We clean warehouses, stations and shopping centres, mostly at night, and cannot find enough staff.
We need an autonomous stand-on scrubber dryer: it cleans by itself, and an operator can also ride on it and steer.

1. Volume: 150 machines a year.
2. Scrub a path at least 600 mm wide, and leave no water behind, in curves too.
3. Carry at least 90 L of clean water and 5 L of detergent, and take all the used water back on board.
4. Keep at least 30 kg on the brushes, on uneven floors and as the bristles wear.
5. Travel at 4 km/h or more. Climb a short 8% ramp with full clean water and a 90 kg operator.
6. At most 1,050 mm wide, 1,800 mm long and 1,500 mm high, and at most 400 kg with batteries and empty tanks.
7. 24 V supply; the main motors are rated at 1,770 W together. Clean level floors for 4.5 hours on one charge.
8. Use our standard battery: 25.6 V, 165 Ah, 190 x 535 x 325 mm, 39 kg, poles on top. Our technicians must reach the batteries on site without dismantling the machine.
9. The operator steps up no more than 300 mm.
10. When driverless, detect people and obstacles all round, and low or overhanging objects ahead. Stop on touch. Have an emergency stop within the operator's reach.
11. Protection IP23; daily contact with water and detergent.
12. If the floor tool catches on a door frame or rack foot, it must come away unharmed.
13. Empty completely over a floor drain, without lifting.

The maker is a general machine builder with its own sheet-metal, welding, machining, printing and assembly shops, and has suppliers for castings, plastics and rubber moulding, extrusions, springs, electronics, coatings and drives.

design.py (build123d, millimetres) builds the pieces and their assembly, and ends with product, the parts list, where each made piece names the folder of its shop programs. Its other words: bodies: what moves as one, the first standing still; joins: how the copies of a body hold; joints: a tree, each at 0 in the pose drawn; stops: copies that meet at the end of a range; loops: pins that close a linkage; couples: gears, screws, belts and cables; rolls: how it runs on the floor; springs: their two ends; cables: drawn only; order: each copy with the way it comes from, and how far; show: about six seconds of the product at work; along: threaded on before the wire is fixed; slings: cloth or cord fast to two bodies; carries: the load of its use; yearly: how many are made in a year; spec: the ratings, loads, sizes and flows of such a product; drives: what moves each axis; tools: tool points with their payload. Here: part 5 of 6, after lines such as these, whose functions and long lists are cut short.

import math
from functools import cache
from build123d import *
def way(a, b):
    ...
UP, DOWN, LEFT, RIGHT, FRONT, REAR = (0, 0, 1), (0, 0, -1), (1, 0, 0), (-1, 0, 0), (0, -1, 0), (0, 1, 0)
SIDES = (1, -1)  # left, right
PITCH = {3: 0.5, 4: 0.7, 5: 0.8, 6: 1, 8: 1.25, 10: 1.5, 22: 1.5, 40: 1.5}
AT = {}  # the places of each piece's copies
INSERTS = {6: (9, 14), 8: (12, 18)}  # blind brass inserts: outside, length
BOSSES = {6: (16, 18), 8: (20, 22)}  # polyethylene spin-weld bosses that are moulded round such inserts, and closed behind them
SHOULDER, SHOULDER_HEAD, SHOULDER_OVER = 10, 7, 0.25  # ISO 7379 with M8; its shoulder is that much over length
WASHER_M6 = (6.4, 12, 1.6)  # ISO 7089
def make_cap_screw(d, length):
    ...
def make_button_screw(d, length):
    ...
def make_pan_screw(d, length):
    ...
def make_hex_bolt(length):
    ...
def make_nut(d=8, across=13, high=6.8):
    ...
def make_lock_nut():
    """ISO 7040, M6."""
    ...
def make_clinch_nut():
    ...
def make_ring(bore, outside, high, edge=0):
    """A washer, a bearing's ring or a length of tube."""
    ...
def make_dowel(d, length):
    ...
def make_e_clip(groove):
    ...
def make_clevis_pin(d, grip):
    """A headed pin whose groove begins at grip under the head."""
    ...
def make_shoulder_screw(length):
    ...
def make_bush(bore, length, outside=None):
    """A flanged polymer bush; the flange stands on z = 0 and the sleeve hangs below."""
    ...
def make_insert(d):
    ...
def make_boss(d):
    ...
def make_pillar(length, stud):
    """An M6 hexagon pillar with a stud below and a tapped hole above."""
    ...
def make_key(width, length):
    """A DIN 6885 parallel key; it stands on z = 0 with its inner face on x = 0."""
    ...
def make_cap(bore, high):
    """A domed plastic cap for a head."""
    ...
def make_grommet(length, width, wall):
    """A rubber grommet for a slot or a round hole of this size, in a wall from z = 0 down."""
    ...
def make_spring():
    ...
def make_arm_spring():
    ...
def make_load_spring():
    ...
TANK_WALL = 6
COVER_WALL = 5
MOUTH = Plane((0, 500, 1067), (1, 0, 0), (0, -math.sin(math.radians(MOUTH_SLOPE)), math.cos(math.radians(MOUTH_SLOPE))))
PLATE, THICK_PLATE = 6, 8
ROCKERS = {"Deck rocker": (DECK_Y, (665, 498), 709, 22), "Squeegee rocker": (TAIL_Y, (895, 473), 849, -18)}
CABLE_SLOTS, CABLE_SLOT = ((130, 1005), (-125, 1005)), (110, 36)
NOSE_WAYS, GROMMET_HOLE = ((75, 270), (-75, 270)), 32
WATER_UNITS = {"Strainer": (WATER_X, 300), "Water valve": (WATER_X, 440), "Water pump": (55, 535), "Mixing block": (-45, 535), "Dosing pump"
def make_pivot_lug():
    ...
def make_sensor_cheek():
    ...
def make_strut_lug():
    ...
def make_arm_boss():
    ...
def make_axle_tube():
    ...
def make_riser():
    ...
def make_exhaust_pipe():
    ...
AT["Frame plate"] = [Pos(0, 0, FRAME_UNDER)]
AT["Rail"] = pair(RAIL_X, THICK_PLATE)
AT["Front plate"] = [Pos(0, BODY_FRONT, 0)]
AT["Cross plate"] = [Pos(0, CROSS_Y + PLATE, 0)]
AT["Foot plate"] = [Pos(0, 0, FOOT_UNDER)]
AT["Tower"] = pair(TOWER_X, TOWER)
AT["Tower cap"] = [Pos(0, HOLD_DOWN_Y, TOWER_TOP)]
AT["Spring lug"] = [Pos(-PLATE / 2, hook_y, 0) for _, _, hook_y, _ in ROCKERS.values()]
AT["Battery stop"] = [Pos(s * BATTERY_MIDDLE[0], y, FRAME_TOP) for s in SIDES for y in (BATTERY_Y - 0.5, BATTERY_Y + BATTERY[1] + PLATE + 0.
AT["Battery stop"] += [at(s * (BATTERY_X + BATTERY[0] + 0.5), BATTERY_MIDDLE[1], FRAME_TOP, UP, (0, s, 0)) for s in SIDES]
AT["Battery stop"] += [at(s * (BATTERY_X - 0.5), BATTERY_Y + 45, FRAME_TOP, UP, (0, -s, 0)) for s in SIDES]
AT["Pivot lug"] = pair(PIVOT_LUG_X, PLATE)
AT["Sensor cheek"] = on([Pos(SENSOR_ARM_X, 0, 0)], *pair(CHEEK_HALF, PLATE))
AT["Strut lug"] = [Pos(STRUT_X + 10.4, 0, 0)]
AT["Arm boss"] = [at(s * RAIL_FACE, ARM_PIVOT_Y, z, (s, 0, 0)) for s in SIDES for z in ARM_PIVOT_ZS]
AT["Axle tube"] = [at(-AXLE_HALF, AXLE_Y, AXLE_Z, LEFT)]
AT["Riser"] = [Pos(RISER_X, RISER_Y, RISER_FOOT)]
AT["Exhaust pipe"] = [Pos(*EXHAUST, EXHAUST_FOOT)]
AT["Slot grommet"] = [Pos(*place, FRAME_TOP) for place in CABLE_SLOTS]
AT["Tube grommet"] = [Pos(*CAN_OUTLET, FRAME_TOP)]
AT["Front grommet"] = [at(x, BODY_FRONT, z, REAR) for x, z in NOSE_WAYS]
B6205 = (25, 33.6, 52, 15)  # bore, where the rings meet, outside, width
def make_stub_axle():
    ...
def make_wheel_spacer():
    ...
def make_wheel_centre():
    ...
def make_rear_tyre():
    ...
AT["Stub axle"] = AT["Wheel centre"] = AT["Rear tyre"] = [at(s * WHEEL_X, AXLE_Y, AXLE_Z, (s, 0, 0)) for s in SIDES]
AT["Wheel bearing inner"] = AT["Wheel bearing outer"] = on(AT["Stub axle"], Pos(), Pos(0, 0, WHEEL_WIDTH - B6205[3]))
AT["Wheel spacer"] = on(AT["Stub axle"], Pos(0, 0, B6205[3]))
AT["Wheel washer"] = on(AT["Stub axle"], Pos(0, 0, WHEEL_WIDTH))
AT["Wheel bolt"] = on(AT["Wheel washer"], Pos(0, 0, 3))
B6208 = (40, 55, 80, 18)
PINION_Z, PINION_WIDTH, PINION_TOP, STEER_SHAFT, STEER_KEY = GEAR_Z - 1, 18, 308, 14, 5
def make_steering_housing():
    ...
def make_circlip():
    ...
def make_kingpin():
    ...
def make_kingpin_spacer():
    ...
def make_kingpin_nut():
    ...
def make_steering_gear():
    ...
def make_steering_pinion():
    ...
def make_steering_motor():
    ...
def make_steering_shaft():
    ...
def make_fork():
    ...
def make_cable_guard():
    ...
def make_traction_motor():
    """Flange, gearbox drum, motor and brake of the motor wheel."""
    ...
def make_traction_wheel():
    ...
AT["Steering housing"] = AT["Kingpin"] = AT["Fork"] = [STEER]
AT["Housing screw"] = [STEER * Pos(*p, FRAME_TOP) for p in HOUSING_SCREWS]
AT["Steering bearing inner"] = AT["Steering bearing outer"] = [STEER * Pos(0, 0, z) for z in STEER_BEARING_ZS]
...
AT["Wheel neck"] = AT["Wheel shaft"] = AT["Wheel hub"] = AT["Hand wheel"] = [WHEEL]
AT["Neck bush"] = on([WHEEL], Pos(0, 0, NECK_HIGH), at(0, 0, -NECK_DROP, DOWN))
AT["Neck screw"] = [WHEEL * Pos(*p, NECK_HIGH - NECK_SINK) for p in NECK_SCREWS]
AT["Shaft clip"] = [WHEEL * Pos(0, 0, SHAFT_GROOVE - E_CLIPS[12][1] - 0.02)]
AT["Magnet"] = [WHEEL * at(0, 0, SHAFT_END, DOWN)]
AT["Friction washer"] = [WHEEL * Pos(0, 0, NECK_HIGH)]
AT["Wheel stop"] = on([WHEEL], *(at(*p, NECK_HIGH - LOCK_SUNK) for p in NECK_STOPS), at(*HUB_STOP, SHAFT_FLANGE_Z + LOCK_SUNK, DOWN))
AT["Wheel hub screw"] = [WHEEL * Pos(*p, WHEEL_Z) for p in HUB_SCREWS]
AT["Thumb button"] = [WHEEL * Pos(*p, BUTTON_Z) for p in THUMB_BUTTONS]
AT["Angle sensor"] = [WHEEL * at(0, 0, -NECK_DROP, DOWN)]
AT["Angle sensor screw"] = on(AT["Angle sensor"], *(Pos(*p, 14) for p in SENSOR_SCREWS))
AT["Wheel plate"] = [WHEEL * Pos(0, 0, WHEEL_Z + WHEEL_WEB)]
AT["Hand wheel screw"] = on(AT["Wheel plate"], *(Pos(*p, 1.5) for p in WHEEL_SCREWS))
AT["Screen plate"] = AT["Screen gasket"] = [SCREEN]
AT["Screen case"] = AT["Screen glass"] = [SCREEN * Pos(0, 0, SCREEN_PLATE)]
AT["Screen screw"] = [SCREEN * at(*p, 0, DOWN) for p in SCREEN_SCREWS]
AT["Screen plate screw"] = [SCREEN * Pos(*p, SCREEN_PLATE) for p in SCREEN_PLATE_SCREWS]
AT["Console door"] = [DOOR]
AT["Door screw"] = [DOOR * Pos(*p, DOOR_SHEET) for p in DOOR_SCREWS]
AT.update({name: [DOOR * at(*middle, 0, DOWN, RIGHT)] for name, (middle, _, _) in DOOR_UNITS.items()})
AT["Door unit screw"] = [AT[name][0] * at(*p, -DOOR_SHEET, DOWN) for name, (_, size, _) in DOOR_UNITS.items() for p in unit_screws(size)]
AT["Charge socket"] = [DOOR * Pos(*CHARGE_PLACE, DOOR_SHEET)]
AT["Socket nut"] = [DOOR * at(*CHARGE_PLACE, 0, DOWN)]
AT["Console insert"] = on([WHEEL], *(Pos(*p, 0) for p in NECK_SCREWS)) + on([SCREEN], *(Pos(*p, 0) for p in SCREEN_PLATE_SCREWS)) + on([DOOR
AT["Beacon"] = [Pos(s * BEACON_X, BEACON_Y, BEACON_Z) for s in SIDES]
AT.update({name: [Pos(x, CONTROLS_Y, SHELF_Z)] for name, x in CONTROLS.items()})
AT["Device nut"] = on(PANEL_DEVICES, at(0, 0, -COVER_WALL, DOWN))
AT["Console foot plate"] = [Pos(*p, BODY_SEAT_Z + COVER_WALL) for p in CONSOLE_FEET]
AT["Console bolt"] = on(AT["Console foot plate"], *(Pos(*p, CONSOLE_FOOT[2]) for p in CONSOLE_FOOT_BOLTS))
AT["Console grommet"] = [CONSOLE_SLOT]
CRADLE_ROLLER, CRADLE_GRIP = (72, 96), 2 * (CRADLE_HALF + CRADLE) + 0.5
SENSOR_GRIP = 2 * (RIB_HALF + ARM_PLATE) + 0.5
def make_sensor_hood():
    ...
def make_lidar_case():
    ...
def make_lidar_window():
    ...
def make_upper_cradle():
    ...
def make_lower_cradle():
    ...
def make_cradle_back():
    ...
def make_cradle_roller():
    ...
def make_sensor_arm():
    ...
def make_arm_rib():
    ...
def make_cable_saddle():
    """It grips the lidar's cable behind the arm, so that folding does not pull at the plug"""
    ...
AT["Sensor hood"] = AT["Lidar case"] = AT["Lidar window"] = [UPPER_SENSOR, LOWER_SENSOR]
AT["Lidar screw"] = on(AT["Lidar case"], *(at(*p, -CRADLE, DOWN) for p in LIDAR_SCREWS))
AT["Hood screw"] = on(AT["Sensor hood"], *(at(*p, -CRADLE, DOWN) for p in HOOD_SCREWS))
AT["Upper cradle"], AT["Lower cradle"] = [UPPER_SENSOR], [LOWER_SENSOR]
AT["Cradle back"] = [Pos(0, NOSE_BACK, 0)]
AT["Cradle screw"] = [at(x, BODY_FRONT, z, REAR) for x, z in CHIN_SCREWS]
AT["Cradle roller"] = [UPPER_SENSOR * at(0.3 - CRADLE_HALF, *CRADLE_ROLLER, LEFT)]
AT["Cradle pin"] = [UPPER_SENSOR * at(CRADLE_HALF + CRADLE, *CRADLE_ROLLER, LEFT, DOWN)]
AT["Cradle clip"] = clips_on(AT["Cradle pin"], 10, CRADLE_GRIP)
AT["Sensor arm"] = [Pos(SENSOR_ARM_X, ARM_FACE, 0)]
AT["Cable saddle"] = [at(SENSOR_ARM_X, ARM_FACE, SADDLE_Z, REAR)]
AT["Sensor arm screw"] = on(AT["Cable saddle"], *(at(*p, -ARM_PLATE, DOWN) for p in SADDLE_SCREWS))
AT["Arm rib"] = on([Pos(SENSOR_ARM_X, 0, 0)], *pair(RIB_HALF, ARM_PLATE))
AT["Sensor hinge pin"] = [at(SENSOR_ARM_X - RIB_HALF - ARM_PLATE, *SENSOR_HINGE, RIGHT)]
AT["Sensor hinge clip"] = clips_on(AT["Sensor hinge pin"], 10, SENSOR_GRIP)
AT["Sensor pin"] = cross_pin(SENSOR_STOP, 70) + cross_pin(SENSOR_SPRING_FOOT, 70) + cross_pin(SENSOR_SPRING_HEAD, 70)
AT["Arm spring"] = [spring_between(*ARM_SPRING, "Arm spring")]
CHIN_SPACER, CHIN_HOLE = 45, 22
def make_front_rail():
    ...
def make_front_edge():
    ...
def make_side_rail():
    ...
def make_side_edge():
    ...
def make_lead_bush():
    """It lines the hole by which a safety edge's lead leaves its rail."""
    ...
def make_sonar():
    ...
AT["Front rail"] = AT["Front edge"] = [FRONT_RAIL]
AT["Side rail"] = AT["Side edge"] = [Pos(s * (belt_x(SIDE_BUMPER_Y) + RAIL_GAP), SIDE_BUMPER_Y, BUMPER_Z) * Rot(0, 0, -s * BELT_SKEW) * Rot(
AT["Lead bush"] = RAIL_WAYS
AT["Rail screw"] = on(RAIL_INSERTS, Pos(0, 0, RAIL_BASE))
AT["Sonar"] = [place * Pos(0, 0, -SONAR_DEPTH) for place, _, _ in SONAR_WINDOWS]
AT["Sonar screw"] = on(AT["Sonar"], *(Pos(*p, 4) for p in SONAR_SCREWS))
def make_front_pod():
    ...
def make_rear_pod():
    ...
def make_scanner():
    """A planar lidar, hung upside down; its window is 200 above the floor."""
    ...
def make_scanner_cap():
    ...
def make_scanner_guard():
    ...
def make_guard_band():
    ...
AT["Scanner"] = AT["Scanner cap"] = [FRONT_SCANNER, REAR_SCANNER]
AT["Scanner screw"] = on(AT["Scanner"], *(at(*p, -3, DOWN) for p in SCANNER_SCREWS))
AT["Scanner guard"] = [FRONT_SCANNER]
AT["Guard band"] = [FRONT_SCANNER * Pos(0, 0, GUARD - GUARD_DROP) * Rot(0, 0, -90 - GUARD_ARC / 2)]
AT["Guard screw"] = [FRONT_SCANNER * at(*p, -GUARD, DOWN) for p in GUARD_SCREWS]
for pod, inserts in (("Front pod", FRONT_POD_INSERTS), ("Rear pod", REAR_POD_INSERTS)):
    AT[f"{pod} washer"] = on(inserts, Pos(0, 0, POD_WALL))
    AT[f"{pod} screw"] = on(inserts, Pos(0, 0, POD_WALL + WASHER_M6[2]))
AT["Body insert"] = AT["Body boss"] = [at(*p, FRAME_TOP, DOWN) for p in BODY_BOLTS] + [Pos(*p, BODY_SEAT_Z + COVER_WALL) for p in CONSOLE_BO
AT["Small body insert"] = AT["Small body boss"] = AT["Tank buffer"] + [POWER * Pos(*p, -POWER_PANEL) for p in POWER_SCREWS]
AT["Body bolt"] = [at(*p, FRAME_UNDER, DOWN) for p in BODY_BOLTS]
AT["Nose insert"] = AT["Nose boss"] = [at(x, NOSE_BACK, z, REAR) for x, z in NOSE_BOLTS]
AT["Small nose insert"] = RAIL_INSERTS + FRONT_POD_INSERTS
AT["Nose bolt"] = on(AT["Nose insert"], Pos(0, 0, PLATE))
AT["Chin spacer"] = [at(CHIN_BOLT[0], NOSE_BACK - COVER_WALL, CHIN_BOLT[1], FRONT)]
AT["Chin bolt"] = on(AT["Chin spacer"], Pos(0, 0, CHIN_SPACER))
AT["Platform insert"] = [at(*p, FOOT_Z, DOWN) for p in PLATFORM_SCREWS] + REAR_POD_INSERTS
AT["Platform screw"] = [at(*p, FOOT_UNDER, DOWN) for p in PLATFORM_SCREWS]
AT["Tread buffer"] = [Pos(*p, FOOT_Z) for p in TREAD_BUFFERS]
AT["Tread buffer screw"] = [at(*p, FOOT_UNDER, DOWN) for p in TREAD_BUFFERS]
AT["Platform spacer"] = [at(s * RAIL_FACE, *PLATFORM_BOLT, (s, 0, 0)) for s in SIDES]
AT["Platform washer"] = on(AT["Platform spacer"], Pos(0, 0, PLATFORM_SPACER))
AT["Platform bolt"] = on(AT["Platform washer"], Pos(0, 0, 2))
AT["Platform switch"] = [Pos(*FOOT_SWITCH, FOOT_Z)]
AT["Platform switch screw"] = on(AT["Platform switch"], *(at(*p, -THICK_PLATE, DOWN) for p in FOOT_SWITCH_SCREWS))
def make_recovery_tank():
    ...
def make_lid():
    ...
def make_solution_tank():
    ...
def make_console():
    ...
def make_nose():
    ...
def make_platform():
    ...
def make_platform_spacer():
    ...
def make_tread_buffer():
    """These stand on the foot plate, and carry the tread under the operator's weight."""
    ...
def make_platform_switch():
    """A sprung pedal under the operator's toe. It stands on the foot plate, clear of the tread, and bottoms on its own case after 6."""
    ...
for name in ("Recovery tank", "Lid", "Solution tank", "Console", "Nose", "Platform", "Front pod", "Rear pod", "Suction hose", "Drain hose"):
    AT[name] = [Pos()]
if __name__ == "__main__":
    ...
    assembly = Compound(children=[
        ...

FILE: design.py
        *[place * make_pivot_lug() for place in AT["Pivot lug"]],  # Pivot lug
        *[place * make_sensor_cheek() for place in AT["Sensor cheek"]],  # Sensor cheek
        *[place * make_strut_lug() for place in AT["Strut lug"]],  # Strut lug
        *[place * make_arm_boss() for place in AT["Arm boss"]],  # Arm boss
        *[place * make_axle_tube() for place in AT["Axle tube"]],  # Axle tube
        *[place * make_stub_axle() for place in AT["Stub axle"]],  # Stub axle
        *[place * make_riser() for place in AT["Riser"]],  # Riser
        *[place * make_exhaust_pipe() for place in AT["Exhaust pipe"]],  # Exhaust pipe
        *[place * make_grommet(*CABLE_SLOT, THICK_PLATE) for place in AT["Slot grommet"]],  # Slot grommet
        *[place * make_grommet(GROMMET_HOLE, GROMMET_HOLE, THICK_PLATE) for place in AT["Tube grommet"]],  # Tube grommet
        *[place * make_grommet(GROMMET_HOLE, GROMMET_HOLE, PLATE) for place in AT["Front grommet"]],  # Front grommet
        *[place * make_wheel_centre() for place in AT["Wheel centre"]],  # Wheel centre
        *[place * make_rear_tyre() for place in AT["Rear tyre"]],  # Rear tyre
        *[place * make_ring(*B6205[:2], B6205[3]) for place in AT["Wheel bearing inner"]],  # Wheel bearing inner
        *[place * make_ring(*B6205[1:]) for place in AT["Wheel bearing outer"]],  # Wheel bearing outer
        *[place * make_wheel_spacer() for place in AT["Wheel spacer"]],  # Wheel spacer
        *[place * make_ring(8.4, 30, 3) for place in AT["Wheel washer"]],  # Wheel washer
        *[place * make_hex_bolt(20) for place in AT["Wheel bolt"]],  # Wheel bolt
        *[place * make_steering_housing() for place in AT["Steering housing"]],  # Steering housing
        *[place * make_cap_screw(8, 20) for place in AT["Housing screw"]],  # Housing screw
        *[place * make_ring(*B6208[:2], B6208[3]) for place in AT["Steering bearing inner"]],  # Steering bearing inner
        *[place * make_ring(B6208[1] + 0.04, *B6208[2:]) for place in AT["Steering bearing outer"]],  # Steering bearing outer
        *[place * make_circlip() for place in AT["Circlip"]],  # Circlip
        *[place * make_kingpin() for place in AT["Kingpin"]],  # Kingpin
        *[place * make_kingpin_spacer() for place in AT["Kingpin spacer"]],  # Kingpin spacer
        *[place * make_kingpin_nut() for place in AT["Kingpin nut"]],  # Kingpin nut
        *[place * make_steering_gear() for place in AT["Steering gear"]],  # Steering gear
        *[place * make_fork() for place in AT["Fork"]],  # Fork
        *[place * make_cable_guard() for place in AT["Cable guard"]],  # Cable guard
        *[place * make_cap_screw(8, 40) for place in AT["Fork screw"]],  # Fork screw
        *[place * make_traction_motor() for place in AT["Traction motor"]],  # Traction motor
        *[place * make_traction_wheel() for place in AT["Traction wheel"]],  # Traction wheel
        *[place * make_cap_screw(8, 25) for place in AT["Motor wheel screw"]],  # Motor wheel screw
        *[place * make_steering_motor() for place in AT["Steering motor"]],  # Steering motor
        *[place * make_steering_shaft() for place in AT["Steering shaft"]],  # Steering shaft
        *[place * make_cap_screw(6, 16) for place in AT["Steering motor screw"]],  # Steering motor screw
        *[place * make_key(STEER_KEY, 25) for place in AT["Steering key"]],  # Steering key
        *[place * make_steering_pinion() for place in AT["Steering pinion"]],  # Steering pinion
        *[place * make_ring(5.3, 20, 2) for place in AT["Pinion washer"]],  # Pinion washer
        *[place * make_cap_screw(5, 12) for place in AT["Pinion screw"]],  # Pinion screw
        *[place * make_deck_plate() for place in AT["Deck plate"]],  # Deck plate
        *[place * make_deck_rim() for place in AT["Deck rim"]],  # Deck rim
        *[place * make_deck_post() for place in AT["Deck post"]],  # Deck post
        *[place * make_deck_lug() for place in AT["Deck lug"]],  # Deck lug
        *[place * make_deck_arm() for place in AT["Deck arm"]],  # Deck arm
        *[place * make_bush(SHOULDER, 10) for place in AT["Arm bush"]],  # Arm bush
        *[place * make_shoulder_screw(10) for place in AT["Arm screw"]],  # Arm screw
        *[place * make_shoulder_screw(10) for place in AT["Post screw"]],  # Post screw
        *[place * make_nut() for place in AT["Post nut"]],  # Post nut
        *[place * make_brush_motor() for place in AT["Brush motor"]],  # Brush motor
        *[place * make_brush_shaft() for place in AT["Brush shaft"]],  # Brush shaft
        *[place * make_cap_screw(8, 20) for place in AT["Brush motor screw"]],  # Brush motor screw
        *[place * make_key(BRUSH_KEY, 25) for place in AT["Brush key"]],  # Brush key
        *[place * make_brush_hub() for place in AT["Brush hub"]],  # Brush hub
        *[place * make_brush_star() for place in AT["Brush star"]],  # Brush star
        *[place * make_cap_screw(5, 12) for place in AT["Star screw"]],  # Star screw
        *[place * make_cap_screw(8, 20) for place in AT["Hub screw"]],  # Hub screw
        *[place * make_brush() for place in AT["Brush"]],  # Brush
        *[place * make_feed_nipple() for place in AT["Feed nipple"]],  # Feed nipple
        *[place * make_nut(*FEED_NUT) for place in AT["Nipple nut"]],  # Nipple nut
        *[place * make_actuator("Actuator") for place in AT["Actuator"]],  # Actuator
        *[place * make_actuator_rod("Actuator") for place in AT["Actuator rod"]],  # Actuator rod
        *[place * make_actuator("Squeegee actuator") for place in AT["Squeegee actuator"]],  # Squeegee actuator
        *[place * make_actuator_rod("Squeegee actuator") for place in AT["Squeegee actuator rod"]],  # Squeegee actuator rod
        *[place * make_clevis_pin(10, UPPER_GRIP) for place in AT["Actuator pin"]],  # Actuator pin
        *[place * make_e_clip(8) for place in AT["Actuator clip"]],  # Actuator clip
        *[place * make_deck_rocker() for place in AT["Deck rocker"]],  # Deck rocker
        *[place * make_squeegee_rocker() for place in AT["Squeegee rocker"]],  # Squeegee rocker
        *[place * make_rocker_boss() for place in AT["Rocker boss"]],  # Rocker boss
        *[place * make_bush(SHOULDER, 10) for place in AT["Rocker bush"]],  # Rocker bush
        *[place * make_clevis_pin(10, UPPER_GRIP) for place in AT["Rocker pin"]],  # Rocker pin
        *[place * make_e_clip(8) for place in AT["Rocker clip"]],  # Rocker clip
        *[place * make_load_spring() for place in AT["Load spring"]],  # Load spring
        *[place * make_clevis_pin(10, LOWER_GRIP) for place in AT["Rod pin"]],  # Rod pin
        *[place * make_e_clip(8) for place in AT["Rod clip"]],  # Rod clip
        *[place * make_roller_boss() for place in AT["Roller boss"]],  # Roller boss
        *[place * make_tip_boss() for place in AT["Tip boss"]],  # Tip boss
        *[place * make_guard_roller() for place in AT["Guard roller"]],  # Guard roller
        *[place * make_shoulder_screw(30) for place in AT["Roller screw"]],  # Roller screw
        *[place * make_cap(16, 18) for place in AT["Roller cap"]],  # Roller cap
        *[place * make_squeegee_top() for place in AT["Squeegee top"]],  # Squeegee top
        *[place * make_rear_wall() for place in AT["Rear wall"]],  # Rear wall
        *[place * make_front_wall() for place in AT["Front wall"]],  # Front wall
        *[place * make_rear_blade() for place in AT["Rear blade"]],  # Rear blade
        *[place * make_front_blade() for place in AT["Front blade"]],  # Front blade
        *[place * make_rear_strap() for place in AT["Rear strap"]],  # Rear strap
        *[place * make_front_strap() for place in AT["Front strap"]],  # Front strap
        *[place * make_button_screw(5, 12) for place in AT["Rear blade screw"]],  # Rear blade screw
        *[place * make_button_screw(5, 12) for place in AT["Front blade screw"]],  # Front blade screw
        *[place * make_castor_arm() for place in AT["Castor arm"]],  # Castor arm
        *[place * make_castor() for place in AT["Castor"]],  # Castor
        *[place * make_shoulder_screw(30) for place in AT["Castor screw"]],  # Castor screw
        *[place * make_nut() for place in AT["Castor nut"]],  # Castor nut
        *[place * make_squeegee_carrier() for place in AT["Squeegee carrier"]],  # Squeegee carrier
        *[place * make_jack_screw() for place in AT["Jack screw"]],  # Jack screw
        *[place * make_nut(6, 10, 5.2) for place in AT["Jack nut"]],  # Jack nut
        *[place * make_knob() for place in AT["Knob"]],  # Knob
        *[place * make_swing_pin() for place in AT["Swing pin"]],  # Swing pin
        *[place * make_cap_screw(8, 16) for place in AT["Swing pin screw"]],  # Swing pin screw
        *[place * make_e_clip(12) for place in AT["Swing clip"]],  # Swing clip
        *[place * make_squeegee_arm() for place in AT["Squeegee arm"]],  # Squeegee arm
        *[place * make_swing_head() for place in AT["Swing head"]],  # Swing head
        *[place * make_swing_boss() for place in AT["Swing boss"]],  # Swing boss
        *[place * make_bush(16, 17) for place in AT["Swing bush"]],  # Swing bush
        *[place * make_swing_stop() for place in AT["Swing stop"]],  # Swing stop
        *[place * make_pivot_tube() for place in AT["Pivot tube"]],  # Pivot tube
        *[place * make_bush(16, 17, SOFT_BUSH) for place in AT["Pivot bush"]],  # Pivot bush
        *[place * make_clevis_pin(16, PIVOT_GRIP) for place in AT["Pivot pin"]],  # Pivot pin
        *[place * make_e_clip(12) for place in AT["Pivot clip"]],  # Pivot clip
        *[place * make_spring_anchor() for place in AT["Spring anchor"]],  # Spring anchor
        *[place * make_spring() for place in AT["Spring"]],  # Spring
        *[place * make_arm_spring() for place in AT["Arm spring"]],  # Arm spring
        *[place * make_squeegee_elbow() for place in AT["Squeegee elbow"]],  # Squeegee elbow
        *[place * make_battery() for place in AT["Battery"]],  # Battery
        *[place * make_hold_down() for place in AT["Hold-down"]],  # Hold-down
        *[place * make_battery_pad() for place in AT["Battery pad"]],  # Battery pad
        *[place * make_cap_screw(8, 16) for place in AT["Hold-down screw"]],  # Hold-down screw
        *[place * make_pillar(SHELF_PILLAR, 8) for place in AT["Shelf pillar"]],  # Shelf pillar
        *[place * make_shelf() for place in AT["Shelf"]],  # Shelf
        *[place * make_cap_screw(6, 14) for place in AT["Shelf screw"]],  # Shelf screw
        *[place * make_pillar(DUCT_PILLAR, 14) for place in AT["Duct pillar"]],  # Duct pillar
        *[place * make_lock_nut() for place in AT["Pillar nut"]],  # Pillar nut
        *[place * make_suction_gasket() for place in AT["Suction gasket"]],  # Suction gasket
        *[place * make_suction_motor() for place in AT["Suction motor"]],  # Suction motor
        *[place * make_ring(FAN, FAN + 19, SILENCER) for place in AT["Silencer"]],  # Silencer
        *[place * make_exhaust_shroud() for place in AT["Exhaust shroud"]],  # Exhaust shroud
        *[place * make_suction_duct() for place in AT["Suction duct"]],  # Suction duct
        *[place * make_relief_valve() for place in AT["Relief valve"]],  # Relief valve
        *[place * make_ring(*WASHER_M6) for place in AT["Duct washer"]],  # Duct washer
        *[place * make_cap_screw(6, 16) for place in AT["Duct screw"]],  # Duct screw
        *[place * make_detergent_can() for place in AT["Detergent can"]],  # Detergent can
        *[place * make_strainer() for place in AT["Strainer"]],  # Strainer
        *[place * make_water_valve() for place in AT["Water valve"]],  # Water valve

        *[place * make_pump(42) for place in AT["Water pump"]],  # Water pump
        *[place * make_mixing_block() for place in AT["Mixing block"]],  # Mixing block
        *[place * make_pump(30) for place in AT["Dosing pump"]],  # Dosing pump
        *[place * make_sump_valve() for place in AT["Sump valve"]],  # Sump valve
        *[place * make_cap_screw(5, 10) for place in AT["Water unit screw"]],  # Water unit screw
        *[place * make_tank_outlet() for place in AT["Tank outlet"]],  # Tank outlet
        *[place * make_level_switch(LOW_LEVEL) for place in AT["Low level switch"]],  # Low level switch
        *[place * make_riser_seal() for place in AT["Riser seal"]],  # Riser seal
        *[place * make_power_panel() for place in AT["Power panel"]],  # Power panel
        *[place * make_cap_screw(6, 14) for place in AT["Power panel screw"]],  # Power panel screw
        *[place * make_power_unit("Battery plug") for place in AT["Battery plug"]],  # Battery plug
        *[place * make_power_unit("Main fuse") for place in AT["Main fuse"]],  # Main fuse
        *[place * make_power_unit("Contactor") for place in AT["Contactor"]],  # Contactor
        *[place * make_power_unit("Fuse box") for place in AT["Fuse box"]],  # Fuse box
        *[place * make_power_unit("Traction driver") for place in AT["Traction driver"]],  # Traction driver
        *[place * make_power_unit("DC converter") for place in AT["DC converter"]],  # DC converter
        *[place * make_power_unit("Brush driver") for place in AT["Brush driver"]],  # Brush driver
        *[place * make_power_unit("Steering driver") for place in AT["Steering driver"]],  # Steering driver
        *[place * make_power_unit("Safety relay") for place in AT["Safety relay"]],  # Safety relay
        *[place * make_clinch_nut() for place in AT["Panel nut"]],  # Panel nut
        *[place * make_cap_screw(4, 12) for place in AT["Power unit screw"]],  # Power unit screw
        *[place * make_ring(3, 4.2, BOARD_STANDOFF) for place in AT["Board standoff"]],  # Board standoff
        *[place * make_pan_screw(3, 6) for place in AT["Board screw"]],  # Board screw
        *[place * make_cleaning_board() for place in AT["Cleaning board"]],  # Cleaning board
        *[place * make_solution_tank() for place in AT["Solution tank"]],  # Solution tank
        *[place * make_insert(8) for place in AT["Body insert"]],  # Body insert
        *[place * make_boss(8) for place in AT["Body boss"]],  # Body boss
        *[place * make_insert(6) for place in AT["Small body insert"]],  # Small body insert
        *[place * make_boss(6) for place in AT["Small body boss"]],  # Small body boss
        *[place * make_cap_screw(8, 20) for place in AT["Body bolt"]],  # Body bolt
        *[place * make_cheek_sleeve() for place in AT["Cheek sleeve"]],  # Cheek sleeve
        *[place * make_buffer() for place in AT["Tank buffer"]],  # Tank buffer
        *[place * make_filler_cap() for place in AT["Filler cap"]],  # Filler cap
        *[place * make_recovery_tank() for place in AT["Recovery tank"]],  # Recovery tank
        *[place * make_insert(6) for place in AT["Tank insert"]],  # Tank insert
        *[place * make_insert(6) for place in AT["Strut insert"]],  # Strut insert
        *[place * make_boss(6) for place in AT["Strut boss"]],  # Strut boss
        *[place * make_lug_sleeve() for place in AT["Lug sleeve"]],  # Lug sleeve
        *[place * make_clevis_pin(16, HINGE_GRIP) for place in AT["Hinge pin"]],  # Hinge pin
        *[place * make_e_clip(12) for place in AT["Hinge clip"]],  # Hinge clip
        *[place * make_cap(21, 16) for place in AT["Hinge cap"]],  # Hinge cap
        *[place * make_standpipe() for place in AT["Standpipe"]],  # Standpipe
        *[place * make_drain_spigot() for place in AT["Drain spigot"]],  # Drain spigot
        *[place * make_sump_spigot() for place in AT["Sump spigot"]],  # Sump spigot
        *[place * make_level_switch(FULL_LEVEL) for place in AT["Full level switch"]],  # Full level switch
        *[place * make_drain_hose() for place in AT["Drain hose"]],  # Drain hose
        *[place * make_hose_clamp() for place in AT["Hose clamp"]],  # Hose clamp
        *[place * make_drain_plug() for place in AT["Drain plug"]],  # Drain plug
        *[place * make_hose_clip(0.25, COVER_WALL + 0.1) for place in AT["Hose clip"]],  # Hose clip
        *[place * make_hose_clip(3, TANK_WALL, HOSE - 6) for place in AT["Drain clip"]],  # Drain clip
        *[place * make_strut_bracket() for place in AT["Strut bracket"]],  # Strut bracket
        *[place * make_cap_screw(6, 14) for place in AT["Strut bracket screw"]],  # Strut bracket screw
        *[place * make_strut_tube() for place in AT["Strut tube"]],  # Strut tube
        *[place * make_strut_rod() for place in AT["Strut rod"]],  # Strut rod
        *[place * make_shoulder_screw(10) for place in AT["Strut screw"]],  # Strut screw
        *[place * make_nut() for place in AT["Strut nut"]],  # Strut nut
        *[place * make_clevis_pin(10, STRUT_GRIP) for place in AT["Strut pin"]],  # Strut pin
        *[place * make_e_clip(8) for place in AT["Strut clip"]],  # Strut clip
        *[place * make_mouth_seal() for place in AT["Mouth seal"]],  # Mouth seal
        *[place * make_lid() for place in AT["Lid"]],  # Lid
        *[place * make_insert(6) for place in AT["Lid insert"]],  # Lid insert
        *[place * make_fixed_leaf() for place in AT["Fixed leaf"]],  # Fixed leaf
        *[place * make_lid_leaf() for place in AT["Lid leaf"]],  # Lid leaf
        *[place * make_button_screw(6, 12) for place in AT["Fixed leaf screw"]],  # Fixed leaf screw
        *[place * make_button_screw(6, 12) for place in AT["Lid leaf screw"]],  # Lid leaf screw
        *[place * make_float_cage() for place in AT["Float cage"]],  # Float cage
        *[place * make_float_ball() for place in AT["Float ball"]],  # Float ball
        *[place * make_lid_elbow() for place in AT["Lid elbow"]],  # Lid elbow
        *[place * make_hose_cuff() for place in AT["Hose cuff"]],  # Hose cuff
        *[place * make_suction_hose() for place in AT["Suction hose"]],  # Suction hose
        *[place * make_console() for place in AT["Console"]],  # Console
        *[place * make_insert(6) for place in AT["Console insert"]],  # Console insert
        *[place * make_console_foot_plate() for place in AT["Console foot plate"]],  # Console foot plate
        *[place * make_hex_bolt(20) for place in AT["Console bolt"]],  # Console bolt
        *[place * make_grommet(*CABLE_SLOT, COVER_WALL) for place in AT["Console grommet"]],  # Console grommet
        *[place * make_wheel_neck() for place in AT["Wheel neck"]],  # Wheel neck
        *[place * make_bush(16, 17) for place in AT["Neck bush"]],  # Neck bush
        *[place * make_cap_screw(6, 25) for place in AT["Neck screw"]],  # Neck screw
        *[place * make_ring(*FELT) for place in AT["Friction washer"]],  # Friction washer
        *[place * make_dowel(*LOCK_PIN) for place in AT["Wheel stop"]],  # Wheel stop
        *[place * make_wheel_shaft() for place in AT["Wheel shaft"]],  # Wheel shaft
        *[place * make_e_clip(12) for place in AT["Shaft clip"]],  # Shaft clip
        *[place * make_ring(*RING_MAGNET) for place in AT["Magnet"]],  # Magnet
        *[place * make_angle_sensor() for place in AT["Angle sensor"]],  # Angle sensor
        *[place * make_cap_screw(4, 20) for place in AT["Angle sensor screw"]],  # Angle sensor screw
        *[place * make_wheel_hub() for place in AT["Wheel hub"]],  # Wheel hub
        *[place * make_cap_screw(5, 35) for place in AT["Wheel hub screw"]],  # Wheel hub screw
        *[place * make_hand_wheel() for place in AT["Hand wheel"]],  # Hand wheel
        *[place * make_thumb_button() for place in AT["Thumb button"]],  # Thumb button
        *[place * make_wheel_plate() for place in AT["Wheel plate"]],  # Wheel plate
        *[place * make_button_screw(5, 30) for place in AT["Hand wheel screw"]],  # Hand wheel screw
        *[place * make_screen_plate() for place in AT["Screen plate"]],  # Screen plate
        *[place * make_screen_gasket() for place in AT["Screen gasket"]],  # Screen gasket
        *[place * make_screen_case() for place in AT["Screen case"]],  # Screen case
        *[place * make_screen_glass() for place in AT["Screen glass"]],  # Screen glass
        *[place * make_button_screw(4, 8) for place in AT["Screen screw"]],  # Screen screw
        *[place * make_button_screw(6, 12) for place in AT["Screen plate screw"]],  # Screen plate screw
        *[place * make_console_door() for place in AT["Console door"]],  # Console door
        *[place * make_button_screw(6, 12) for place in AT["Door screw"]],  # Door screw
        *[place * make_door_unit("Computer") for place in AT["Computer"]],  # Computer
        *[place * make_door_unit("Ethernet switch") for place in AT["Ethernet switch"]],  # Ethernet switch
        *[place * make_button_screw(4, 10) for place in AT["Door unit screw"]],  # Door unit screw
        *[place * make_charge_socket() for place in AT["Charge socket"]],  # Charge socket
        *[place * make_nut(CHARGE_THREAD, 50, 7) for place in AT["Socket nut"]],  # Socket nut
        *[place * make_beacon() for place in AT["Beacon"]],  # Beacon
        *[place * make_stop_button() for place in AT["Stop button"]],  # Stop button
        *[place * make_turn_switch(3) for place in AT["Key switch"]],  # Key switch
        *[place * make_turn_switch(8) for place in AT["Selector"]],  # Selector
        *[place * make_nut(22, 28, 6) for place in AT["Device nut"]],  # Device nut
        *[place * make_nose() for place in AT["Nose"]],  # Nose
        *[place * make_insert(8) for place in AT["Nose insert"]],  # Nose insert
        *[place * make_boss(8) for place in AT["Nose boss"]],  # Nose boss
        *[place * make_insert(6) for place in AT["Small nose insert"]],  # Small nose insert
        *[place * make_cap_screw(8, 20) for place in AT["Nose bolt"]],  # Nose bolt
        *[place * make_ring(8.4, 16, CHIN_SPACER) for place in AT["Chin spacer"]],  # Chin spacer
        *[place * make_button_screw(8, 60) for place in AT["Chin bolt"]],  # Chin bolt
        *[place * make_front_rail() for place in AT["Front rail"]],  # Front rail
        *[place * make_side_rail() for place in AT["Side rail"]],  # Side rail
        *[place * make_button_screw(6, 12) for place in AT["Rail screw"]],  # Rail screw
        *[place * make_lead_bush() for place in AT["Lead bush"]],  # Lead bush
        *[place * make_front_edge() for place in AT["Front edge"]],  # Front edge
        *[place * make_side_edge() for place in AT["Side edge"]],  # Side edge
        *[place * make_sonar() for place in AT["Sonar"]],  # Sonar
        *[place * make_pan_screw(2.9, 9.5) for place in AT["Sonar screw"]],  # Sonar screw
        *[place * make_sensor_arm() for place in AT["Sensor arm"]],  # Sensor arm
        *[place * make_arm_rib() for place in AT["Arm rib"]],  # Arm rib
        *[place * make_cable_saddle() for place in AT["Cable saddle"]],  # Cable saddle
        *[place * make_button_screw(4, 10) for place in AT["Sensor arm screw"]],  # Sensor arm screw
        *[place * make_upper_cradle() for place in AT["Upper cradle"]],  # Upper cradle
        *[place * make_lower_cradle() for place in AT["Lower cradle"]],  # Lower cradle
        *[place * make_cradle_back() for place in AT["Cradle back"]],  # Cradle back
        *[place * make_cap_screw(6, 12) for place in AT["Cradle screw"]],  # Cradle screw
        *[place * make_cradle_roller() for place in AT["Cradle roller"]],  # Cradle roller
        *[place * make_clevis_pin(10, CRADLE_GRIP) for place in AT["Cradle pin"]],  # Cradle pin
        *[place * make_e_clip(8) for place in AT["Cradle clip"]],  # Cradle clip
        *[place * make_clevis_pin(10, SENSOR_GRIP) for place in AT["Sensor hinge pin"]],  # Sensor hinge pin
        *[place * make_e_clip(8) for place in AT["Sensor hinge clip"]],  # Sensor hinge clip
        *[place * make_dowel(6, 70) for place in AT["Sensor pin"]],  # Sensor pin
        *[place * make_sensor_hood() for place in AT["Sensor hood"]],  # Sensor hood
        *[place * make_pan_screw(2.9, 9.5) for place in AT["Hood screw"]],  # Hood screw
        *[place * make_lidar_case() for place in AT["Lidar case"]],  # Lidar case
        *[place * make_lidar_window() for place in AT["Lidar window"]],  # Lidar window
        *[place * make_cap_screw(4, 10) for place in AT["Lidar screw"]],  # Lidar screw
        *[place * make_front_pod() for place in AT["Front pod"]],  # Front pod
        *[place * make_ring(*WASHER_M6) for place in AT["Front pod washer"]],  # Front pod washer
        *[place * make_button_screw(6, 14) for place in AT["Front pod screw"]],  # Front pod screw
        *[place * make_rear_pod() for place in AT["Rear pod"]],  # Rear pod
        *[place * make_ring(*WASHER_M6) for place in AT["Rear pod washer"]],  # Rear pod washer
        *[place * make_button_screw(6, 14) for place in AT["Rear pod screw"]],  # Rear pod screw
        *[place * make_scanner() for place in AT["Scanner"]],  # Scanner
        *[place * make_scanner_cap() for place in AT["Scanner cap"]],  # Scanner cap
        *[place * make_pan_screw(4.2, 13) for place in AT["Scanner screw"]],  # Scanner screw
        *[place * make_scanner_guard() for place in AT["Scanner guard"]],  # Scanner guard
        *[place * make_guard_band() for place in AT["Guard band"]],  # Guard band
        *[place * make_pan_screw(4.2, 13) for place in AT["Guard screw"]],  # Guard screw
        *[place * make_platform() for place in AT["Platform"]],  # Platform
        *[place * make_insert(6) for place in AT["Platform insert"]],  # Platform insert
        *[place * make_cap_screw(6, 16) for place in AT["Platform screw"]],  # Platform screw
        *[place * make_tread_buffer() for place in AT["Tread buffer"]],  # Tread buffer
        *[place * make_button_screw(8, 16) for place in AT["Tread buffer screw"]],  # Tread buffer screw
        *[place * make_platform_spacer() for place in AT["Platform spacer"]],  # Platform spacer
        *[place * make_ring(8.4, 24, 2) for place in AT["Platform washer"]],  # Platform washer
        *[place * make_hex_bolt(80) for place in AT["Platform bolt"]],  # Platform bolt
        *[place * make_platform_switch() for place in AT["Platform switch"]],  # Platform switch
        *[place * make_cap_screw(5, 16) for place in AT["Platform switch screw"]],  # Platform switch screw
    ])

# ---------------------------------------------------------------- materials, finishes and bought units
STEEL, STAINLESS, BRASS, BEARING_STEEL = "mild steel S235", "stainless steel 304", "brass C360", "bearing steel 100Cr6"
STRONG_STEEL = "structural steel S355"
ALUMINIUM, SHEET_ALUMINIUM, EXTRUSION, ACETAL = "aluminium 6061-T6", "aluminium 5052-H32", "aluminium 6063-T6", "acetal (POM)"
BLACK, GRAPHITE, ZINC, RUBBER, AMBER = "#1c1c1e paint", "#47484a paint", "zinc steel", "black rubber", "#a8621a rubber"
BLACK_PLASTIC, BUSH_GREY, HOSE_GREY = "#18181a plastic", "#55575a plastic", "#8a8b8d plastic"

GREY, BLUE, SLATE, POD_GREY = "#b6b6b4 plastic", "#17408f plastic", "#9aa1a6 plastic", "#6c7375 plastic"
REAR_WHEEL = "wheel 200 x 42 with a non-marking tyre, for two 6205 bearings"
STEER_BEARING = "ball bearing 6208-2RS, 40 x 80 x 18"
MOTOR_WHEEL = "motor wheel 250 x 80, 24 V 500 W, planetary gearbox 25:1, spring-applied brake with hand release, and encoder"
STEER_MOTOR = "worm geared motor 24 V 150 W, 30:1, with multi-turn absolute encoder"
BRUSH_MOTOR = "geared motor 24 V 350 W, 160 rpm"
ACTUATOR, SQUEEGEE_ACTUATOR = (
    f"lead screw actuator 24 V 60 W, 1500 N, 15 mm/s, stroke {stroke}, {shut} shut, with potentiometer and limit switches" for shut, stroke, _, _ in ACTUATORS.values()
)
SMALL_BUSH, LARGE_BUSH = "flanged polymer bush 10 x 12 x 10", "flanged polymer bush 16 x 18 x 17"
STRUT = "gas strut 18 / 8 with friction lock, 150 N"  # 33 N m against the empty tank's 72, so that it stays shut
LID_HINGE = "stainless torque hinge 40 x 80, 3.5 N m, with a stop"
FLOAT = "ball float shut-off with mesh cage and long neck, for a 40 hole"
TOUCHSCREEN = "7 inch touchscreen 12 V 5 W"
LIDAR_3D = "solid-state 3D lidar 12 V 7 W, Ethernet"
LIDAR_2D = "planar safety lidar 12 V 4 W, 270 degrees, Ethernet and protective field outputs"
WIDE_WASHER = "washer ISO 7093 8.4 x 24 x 2"


def made(folder, material, finish, **more):
    return {"folder": folder, "material": material, "finish": finish, **more}


def standard(name):
    return {"bought": name}


def bought(name, finish, material, grams, **more):
    return {"bought": name, "finish": finish, "material": material, "grams": grams, **more}


def male(d, z0, z1):
    return {"male": True, "d": d, "pitch": PITCH[d], "from": [0, 0, z0], "to": [0, 0, z1]}


def tapped(d, points, z0, z1):
    return [{"male": False, "d": d, "pitch": PITCH[d], "from": [*p, z0], "to": [*p, z1]} for p in points]


def shoulder_screw(length):
    end = length + SHOULDER_OVER
    return bought(f"shoulder screw ISO 7379 10 x {length}, M8 with locking patch", "steel", "alloy steel 42CrMo4", round(15 + 0.62 * length), threads=[male(8, -end, -end - 13)])


def clevis_pin(d, grip):
    return bought(f"headed pin {d} x {round(grip + 4)} with a clip groove", "stainless steel", STAINLESS, round(0.0062 * d * d * (grip + 11)))


def insert(d):
    length = INSERTS[d][1]
    return bought(f"knurled blind heat-set insert M{d} x {length}", "brass", BRASS, d * d // 7, threads=tapped(d, [(0, 0)], 0, 1.5 - length))


def boss(d):
    return bought(f"spin-weld boss {BOSSES[d][0]} x {BOSSES[d][1]} with a moulded-in blind insert M{d}", GREY, "HDPE", d - 4)


def boss_insert(d):
    return {**insert(d), "bought": boss(d)["bought"]}


def pillar(length, stud):
    return bought(f"hexagon pillar M6 x {length}, stud {stud}", ZINC, STEEL, round(0.66 * length), threads=[male(6, 0, -stud), *tapped(6, [(0, 0)], length, length - 14)])


def power_unit(description, finish, grams):
    return bought(description, finish, "PA6-GF30", grams)


def door_unit(name, description, grams):
    return bought(description, "#2a2a2c paint", ALUMINIUM, grams, threads=tapped(4, unit_screws(DOOR_UNITS[name][1]), 0, 10))


def device(description, finish, grams):
    return bought(description, finish, "PC", grams, threads=[male(22, 0, -17)])


# ---------------------------------------------------------------- copies, joins and steps of assembly
def copies(*names):
    """All the copies of these pieces; a name with its number is that copy alone."""
    return [copy for name in names for copy in ([f"{name}-{k + 1}" for k in range(len(AT[name]))] if name in AT else [name])]


def some(name, numbers):
    return [f"{name}-{k}" for k in numbers]


def nth(number, *names):
    """The share of these pieces' copies that belongs to the first or the second of a pair."""
    return [copy for name in names for copy in copies(name)[(number - 1) * len(AT[name]) // 2 : number * len(AT[name]) // 2]]


def joined(how, host, *names):
    """Each piece's copies, shared out in order over the copies of the host."""
    hosts = copies(host)
    return [[copy, hosts[k * len(hosts) // len(copies(name))], how] for name in names for k, copy in enumerate(copies(name))]


def direction(place, local=UP):
    return [round(c, 4) + 0.0 for c in way(point(place), point(place, *local))]


def place_of(copy):
    name, number = copy.rsplit("-", 1)
    return AT[name][int(number) - 1]


def first(*names):
    return [{"put": copies(*names)}]


def put(side, travel, *names):
    return [{"put": copies(*names), "from": list(side), "travel": travel}]


def fit(travel, *names, side=UP):
    """One step for each piece and direction: a copy comes from that side of its own place."""
    steps = {}
    for copy in copies(*names):
        steps.setdefault((copy.rsplit("-", 1)[0], *direction(place_of(copy), side)), []).append(copy)
    return [{"put": group, "from": list(key[1:]), "travel": travel} for key, group in steps.items()]


def singly(travel, *names):
    return [step for copy in copies(*names) for step in fit(travel, copy)]


def reached(travel, names, *way_out):
    """Copies that are brought to their places inside a housing, one by one; the way out leads through these points."""
    steps = []
    for copy in copies(*names):
        points = [point(place_of(copy)), point(place_of(copy), z=travel), *way_out]
        steps.append({"put": [copy], "path": [[round(q - p, 2) for p, q in zip(a, b)] for a, b in zip(points, points[1:])]})
    return steps


def steered(travel, names, onward):
    """Copies that come in aslant or across, one by one, and go the last of the way along their own axes."""
    return [{"put": [copy], "path": [move(direction(place_of(copy)), travel), *map(list, onward)]} for copy in copies(*names)]


def clip(*names):
    return fit(16, *names, side=RIGHT)


def built(name, steps, *ways):
    """A group that is built aside and then brought in, by moves that are given from its place outward."""
    return [{"group": name, "steps": steps}, {"put": ["@" + name], "path": [list(move) for move in ways]}]


def move(side, travel):
    return [round(c * travel, 2) for c in side]


def outward(number):
    return (SIDES[number - 1], 0, 0)


def rear_wheel_steps(n):
    inboard, outboard = ([f"Wheel bearing {ring}-{k}" for ring in ("inner", "outer")] for k in (2 * n - 1, 2 * n))
    wheel = first(*nth(n, "Wheel centre", "Rear tyre")) + put(outward(3 - n), 20, *inboard)
    return built(f"rear wheel {n}", wheel, move(outward(n), 50)) + fit(45, f"Wheel spacer-{n}") + put(outward(n), 20, *outboard)


def brush_steps(n):
    motor = first(*nth(n, "Brush motor", "Brush shaft")) + fit(8, f"Brush key-{n}", side=LEFT)
    return built(f"brush motor {n}", motor, move(UP, 50))


def twist_on(n):
    turn = {"at": list(point(BRUSH_PLACES[n - 1])), "axis": list(UP), "angle": -SIDES[n - 1] * BAYONET_TURN}
    return [{"put": [f"Brush-{n}"], "turn": turn, "from": list(DOWN), "travel": 30}]


def lidar_steps(n):
    return put(UP, 20, *nth(n, "Lidar case", "Lidar window")) + fit(15, *nth(n, "Lidar screw")) + [{"put": [f"Sensor hood-{n}"], "path": [move(FRONT, 4), move(UP, 90)]}] + fit(15, *nth(n, "Hood screw"))


def scanner_steps(n):
    return put(DOWN, 50, *nth(n, "Scanner", "Scanner cap")) + fit(15, *nth(n, "Scanner screw"))


def roller_steps(*numbers):
    return fit(15, *some("Guard roller", numbers)) + fit(50, *some("Roller screw", numbers)) + fit(10, *some("Roller cap", numbers))


def rocker_steps(n, name, *ways):
    return built(name.lower(), first(name) + put(LEFT, 30, f"Rocker boss-{n}") + fit(12, *nth(n, "Rocker bush")), *ways)


def in_bosses(name):
    """Each boss comes with its insert."""
    return [{**step, "put": step["put"] + [copy.replace("insert", "boss") for copy in step["put"]]} for step in fit(25, f"{name} insert")]


def threaded(name):
    return [{"put": copies(name), "in_place": "threaded"}]


RAISED_UP, RAISED_REAR, RAISED_DOWN = (direction(RAISED, side) for side in (UP, REAR, DOWN))
OUT_BELOW = [move(DOWN, 118), (20, -115, 0), move(DOWN, 240)]  # through the frame's cooling window, and past the motor wheel
FRAME_STEPS = [
    *first("Frame plate"), *put(DOWN, 20, "Rail"), *put(DOWN, 110, "Cross plate"), *put(DOWN, 120, "Pivot lug"), *put(FRONT, 20, "Front plate"),
    *put(REAR, 240, "Foot plate"), *put(UP, 20, "Spring lug"), *put(UP, 20, "Tower", "Battery stop", "Strut lug"), *put(UP, 20, "Tower cap"), *put(FRONT, 20, "Sensor cheek"),
    *fit(10, "Arm boss"), *put(LEFT, 560, "Axle tube"), *fit(55, "Stub axle"), *put(UP, 40, "Riser", "Exhaust pipe"), *fit(12, "Slot grommet", "Tube grommet", "Front grommet"),
    *rear_wheel_steps(1), *rear_wheel_steps(2), *fit(10, "Wheel washer"), *fit(25, "Wheel bolt"),
    *(step for name in (*WATER_UNITS, "Sump valve") for step in put(DOWN, 35, name)), *singly(12, "Water unit screw"),
]
STEERING_STEPS = [
    *built("steering head", [
        *first("Steering housing"), *put(DOWN, 95, *nth(2, "Steering bearing inner", "Steering bearing outer")), *put(DOWN, 75, "Kingpin spacer"),
        *put(DOWN, 30, *nth(1, "Steering bearing inner", "Steering bearing outer")), *put(DOWN, 10, "Circlip"), *put(DOWN, 110, "Kingpin"), *fit(20, "Kingpin nut"),
    ], move(DOWN, 100)),
    *fit(25, "Housing screw"), *put(DOWN, 20, "Steering gear"), *put(DOWN, 20, "Fork"), *put(DOWN, 20, "Cable guard"), *fit(40, "Fork screw"),
    *put(LEFT, 20, "Traction motor", "Traction wheel"), *fit(30, "Motor wheel screw"),
    *built("steering motor", [
        *first("Steering motor", "Steering shaft"), *fit(8, "Steering key", side=LEFT), *put(DOWN, 40, "Steering pinion"), *fit(10, "Pinion washer"), *fit(15, "Pinion screw"),
    ], move(UP, 70)),
    *fit(90, "Steering motor screw"),
]
TANK_BASE_STEPS = [
    *built("solution tank", [
        *first("Solution tank"), *in_bosses("Body"), *in_bosses("Small body"), *fit(170, *some("Cheek sleeve", (1, 3))), *fit(65, *some("Cheek sleeve", (2, 4))),
        *put(DOWN, 12, "Tank outlet"), *fit(65, "Low level switch"), *fit(15, "Tank buffer"), *fit(25, "Filler cap"),
    ], move(UP, 480)),
    *singly(25, "Body bolt"),
]
LIFT_STEPS = [
    *built("squeegee arm", [
        *first("Pivot tube"), *put(LEFT, 40, "Squeegee arm-1"), *put(RIGHT, 40, "Squeegee arm-2"), *put(RAISED_DOWN, 20, "Swing head"),
        *put(RAISED_UP, 65, "Swing boss"), *put(RAISED_DOWN, 20, "Swing stop"), *fit(20, "Swing bush", "Pivot bush"), *fit(10, *nth(1, "Spring anchor")),
    ], (0, -30, 23.5), move(FRONT, 180), move(DOWN, 200)),
    *fit(125, "Pivot pin"), *clip("Pivot clip"), *fit(200, "Load spring"),
    *put(UP, 380, "Actuator-1", "Actuator rod-1"), *put(TAIL_UP, 320, "Squeegee actuator-1", "Squeegee actuator rod-1"),
    *rocker_steps(1, "Deck rocker", move(UP, 90), move(REAR, 120)), *rocker_steps(2, "Squeegee rocker", move(UP, 90)),
    *fit(60, "Rocker pin", "Actuator pin"), *clip("Rocker clip", "Actuator clip"), *fit(50, "Rod pin-2"), *clip("Rod clip-2"),
]
DECK_STEPS = [
    *built("deck", [
        *first("Deck plate"), *put(DOWN, 20, "Deck rim"), *put(UP, 20, "Deck post", "Deck lug", "Roller boss"),
        *(step for k in range(1, 5) for step in built(f"deck arm {k}", first(f"Deck arm-{k}") + fit(12, *some("Arm bush", (2 * k - 1, 2 * k))), move(outward(2 if k < 3 else 1), 10))),
        *fit(30, "Post screw"), *fit(15, "Post nut", "Feed nipple", "Nipple nut"), *brush_steps(1), *brush_steps(2), *fit(25, "Brush motor screw"),
        *put(DOWN, 40, "Brush hub"), *put(DOWN, 10, "Brush star"), *fit(15, "Star screw"), *fit(25, "Hub screw"), *roller_steps(1),
    ], move(DOWN, 200)),
    *fit(30, "Arm screw"), *steered(50, ["Rod pin-1"], [move(REAR, 230), move(DOWN, 200)]), *clip("Rod clip-1"), *twist_on(1), *twist_on(2),
]
PLATFORM_STEPS = [
    *built("platform", [
        *first("Platform"), *fit(20, "Platform insert"), *fit(40, "Tread buffer", side=DOWN),
        *built("rear pod", first("Rear pod") + scanner_steps(2), move(UP, 6), (-140, 140, 0)), *fit(20, "Rear pod washer", "Rear pod screw"),
    ], move(REAR, 620)),
    *steered(20, ["Platform screw", "Tread buffer screw"], [(0, 140, -140)]),
    *fit(80, "Platform spacer"), *fit(10, "Platform washer"), *fit(85, "Platform bolt"), *steered(60, ["Platform switch"], [move(REAR, 300)]), *steered(18, ["Platform switch screw"], [(0, 140, -140)]),
]
SQUEEGEE_STEPS = [
    *built("carrier", [*first("Squeegee carrier"), *fit(10, "Swing pin"), *fit(20, "Swing pin screw"), *fit(10, *nth(2, "Spring anchor")), *fit(20, "Jack screw", "Jack nut")], move(RAISED_DOWN, 80)),
    *clip("Swing clip"), *put(LEFT, 25, "Spring-1"), *put(RIGHT, 25, "Spring-2"),
    *built("squeegee", [
        *first("Squeegee top"), *put(RAISED_DOWN, 20, "Rear wall", "Front wall"), *put(RAISED_UP, 60, "Castor arm", "Tip boss"),
        *fit(10, "Castor"), *fit(50, "Castor screw"), *fit(12, "Castor nut"), *put(RAISED_DOWN, 85, "Rear blade", "Front blade"), *put(RAISED_DOWN, 40, "Rear strap", "Front strap"), *fit(12, "Rear blade screw", "Front blade screw"),
        *roller_steps(2, 3), *fit(20, "Squeegee elbow"),
    ], move(RAISED_REAR, 40), move(DOWN, 160)),
    *steered(20, ["Knob"], [move(FRONT, 80), (0, -120, -120)]),
]
WELL_STEPS = [
    *built("power panel", [
        *first("Power panel"), *fit(15, "Board standoff", side=DOWN), *fit(5, "Panel nut"), *fit(10, "Cleaning board", "Board screw"), *put(FRONT, 20, *POWER_UNITS), *fit(50, "Power unit screw"),
    ], move(direction(POWER), 3), move(direction(POWER, REAR), 430)),
    *steered(24, ["Power panel screw"], [move(UP, 450)]), *fit(25, "Riser seal"), *singly(12, "Shelf pillar"),
    *built("shelf", [*first("Shelf"), *fit(18, "Duct pillar-2", "Duct pillar-3"), *fit(15, "Pillar nut")], move(UP, 345)), *fit(18, "Shelf screw"), *singly(18, "Duct pillar-1", "Duct pillar-4"),
    *built("suction motor", [*first("Suction motor"), *put(DOWN, 100, "Suction gasket-1"), *fit(80, "Silencer"), *fit(20, "Suction gasket-2")], move(UP, 190)),
    *fit(200, "Exhaust shroud"), *built("duct", first("Suction duct") + fit(20, "Relief valve"), move(UP, 200)),
    *singly(20, *some("Duct washer", (1, 2, 4)), *some("Duct screw", (1, 2, 4))), *steered(20, ["Duct washer-3", "Duct screw-3"], [(0, 260, 260)]),
    *fit(340, "Detergent can"), *fit(430, "Battery"),
    *built("hold-down", first("Hold-down") + put(DOWN, 10, "Battery pad"), move(UP, 20)), *fit(20, "Hold-down screw"),
]
NOSE_STEPS = [
    *built("sensor arm", [
        *first("Sensor arm"), *put(REAR, 20, "Arm rib"), *put(UP, 20, "Upper cradle"), *put(LEFT, 75, "Sensor pin-3"), *fit(70, "Cable saddle"), *fit(12, "Sensor arm screw"), *lidar_steps(1),
        *put(UP, 30, "Cradle roller"), *fit(125, "Cradle pin"), *clip("Cradle clip"),
    ], move(FRONT, 90)),
    *fit(85, "Sensor hinge pin"), *clip("Sensor hinge clip"), *put(LEFT, 75, *some("Sensor pin", (1, 2))), *put((0, 0.85, 0.52), 20, "Arm spring"),
    *built("lower lidar", [*first("Lower cradle"), *put(REAR, 20, "Cradle back"), *lidar_steps(2)], move(FRONT, 30)), *fit(15, "Cradle screw"),
    *built("nose", [
        *first("Nose"), *in_bosses("Nose"), *fit(20, "Small nose insert"), *put(FRONT, 20, "Front rail"), *fit(20, "Side rail", side=LEFT), *fit(15, "Rail screw", "Lead bush"),
        *put(FRONT, 20, "Front edge"), *fit(20, "Side edge", side=LEFT), *fit(30, "Sonar"), *fit(25, "Sonar screw"),
        *built("front pod", first("Front pod") + scanner_steps(1), move((0.6, -0.4, -0.7), 200)), *singly(100, "Front pod washer", "Front pod screw"),
        *built("guard", first("Scanner guard") + put(UP, 10, "Guard band"), move(DOWN, 50)), *fit(15, "Guard screw"),
    ], move(FRONT, 720)),
    *fit(25, "Nose bolt"), *fit(90, "Chin spacer", "Chin bolt"),
]
TOP_STEPS = [
    *built("recovery tank", [
        *first("Recovery tank"), *fit(20, "Tank insert"), *put(LEFT, 105, "Lug sleeve-1"), *put(RIGHT, 105, "Lug sleeve-2"), *put(DOWN, 310, "Standpipe"), *fit(60, "Drain spigot"), *fit(25, "Mouth seal"),
        *fit(20, "Sump spigot"), *fit(300, "Full level switch"), *in_bosses("Strut"), *fit(20, "Strut bracket"), *fit(18, "Strut bracket screw"),
        *put(LEFT, 20, "Strut tube", "Strut rod"), *fit(30, "Strut screw"), *fit(15, "Strut nut"),
    ], move(UP, 420)),
    {"put": copies("Strut pin"), "path": [move(RIGHT, 28), (-72, 10, -15), *OUT_BELOW]}, {"put": copies("Strut clip"), "path": [move(REAR, 38), (-120, 0, -14), (0, -28, 0), *OUT_BELOW]},
    *fit(235, "Hinge pin"), *clip("Hinge clip"), *fit(10, "Hinge cap"),
    *fit(20, "Drain clip"), *threaded("Drain hose"), {"put": copies("Hose clamp"), "along": "Drain hose-1"}, *fit(20, "Drain plug", side=DOWN),
    *built("lid", [
        *first("Lid"), *fit(20, "Lid insert"), *put(direction(AT["Float cage"][0]), 20, "Float cage", "Float ball"), *fit(60, "Lid elbow"), *fit(20, "Hose clip"),
        *put(DOWN, 20, *nth(1, "Fixed leaf", "Lid leaf")), *put(DOWN, 20, *nth(2, "Fixed leaf", "Lid leaf")), *fit(15, "Lid leaf screw"),
    ], move(direction(MOUTH.location), 290)),
    *fit(15, "Fixed leaf screw"), *fit(25, "Hose cuff"), *threaded("Suction hose"),
]

CONSOLE_STEPS = [
    *built("console", [
        *first("Console"), *fit(20, "Console insert"), *fit(12, "Console grommet"),
        *built("wheel column", [
            *first("Wheel neck"), *fit(20, "Neck bush", "Friction washer", *some("Wheel stop", (1, 2))), *fit(70, "Wheel shaft"), *clip("Shaft clip"), *fit(6, "Magnet", "Angle sensor"), *fit(25, "Angle sensor screw"),
        ], move(direction(WHEEL), 70)),
        *fit(50, "Beacon", *CONTROLS), *reached(45, ["Device nut"], (0, 1000, 1060), (0, 1150, 950)),
        *fit(30, "Neck screw"), *built("hub", first("Wheel hub") + fit(25, "Wheel stop-3"), move(direction(WHEEL), 30)), *fit(40, "Wheel hub screw"),
        *fit(10, "Hand wheel", "Wheel plate"), *fit(35, "Hand wheel screw"), *fit(20, "Thumb button"),
        *built("screen", [*first("Screen plate"), *put(direction(SCREEN), 40, "Screen case", "Screen glass"), *fit(12, "Screen screw"), *fit(40, "Screen gasket", side=DOWN)], move(direction(SCREEN), 40)),
        *fit(15, "Screen plate screw"),
    ], move(UP, 6), move(REAR, 420)),
    *reached(30, ["Console foot plate"], (0, 1125, 900)), *reached(25, ["Console bolt"], (0, 1150, 900)),
    *built("door", [*first("Console door"), *fit(50, "Charge socket", "Socket nut"), *put(FRONT, 20, *DOOR_UNITS), *fit(12, "Door unit screw")], move(REAR, 70)), *fit(15, "Door screw"),
]


def joint(name, parent, body, place, axis, kind="hinge", **more):
    return {"name": name, "type": kind, "on": parent, "moves": body, "at": list(place), "axis": list(axis), **more}


def spins(body, parent, place):
    return joint(body, parent, body, point(place), direction(place))


def pinned(a, b, place):
    return {"between": [a, b], "at": list(place), "axis": list(LEFT)}


def drive(name, case, output, rated, peak, speed, **more):
    return {"joint": name, "by": [case, output], "rated": rated, "peak": peak, "speed": speed, **more}


HANDS = ((1, "left"), (2, "right"))
DECK_ARMS = [f"{hand} {height} deck arm" for _, hand in HANDS for height in ("upper", "lower")]
ARM_ENDS = [point(place, ARM_LENGTH) for place in AT["Deck arm"]]
ROLLERS = (("deck roller", "deck"), ("left tip roller", "squeegee"), ("right tip roller", "squeegee"))
ROCKER_PIVOTS = [(0, *pivot) for _, pivot, _, _ in ROCKERS.values()]
DECK_FLOAT, SQUEEGEE_FLOAT = (swing for *_, swing in ROCKERS.values())
TOUCH_DOWN = round(SQUEEGEE_STROKE, 2)
# At work each rocker stands in the middle of its swing, so that brushes and blades follow the floor both ways; the brushes then bear 47 kg.
AT_WORK = {"deck lift": -18, "deck rocker": DECK_FLOAT / 2, "squeegee lift": TOUCH_DOWN + SQUEEGEE_PRESS, "squeegee rocker": SQUEEGEE_FLOAT / 2}
FLOAT_RISE = 58.2  # until the ball shuts the cage's seat

product = {
    "name": "Autonomous stand-on scrubber dryer",
    "yearly": 150,
    "pieces": {
        "Frame plate": made("frame_plate", STRONG_STEEL, BLACK),
        "Rail": made("rail", STRONG_STEEL, BLACK),
        "Front plate": made("front_plate", STEEL, BLACK),
        "Cross plate": made("cross_plate", STEEL, BLACK),
        "Foot plate": made("foot_plate", STRONG_STEEL, BLACK),
        "Tower": made("tower", STEEL, BLACK),
        "Tower cap": made("tower_cap", STEEL, BLACK),
        "Spring lug": made("spring_lug", STEEL, BLACK),
        "Battery stop": made("battery_stop", STEEL, BLACK),
        "Pivot lug": made("pivot_lug", STEEL, BLACK),
        "Sensor cheek": made("sensor_cheek", STEEL, BLACK),
        "Strut lug": made("strut_lug", STEEL, BLACK),
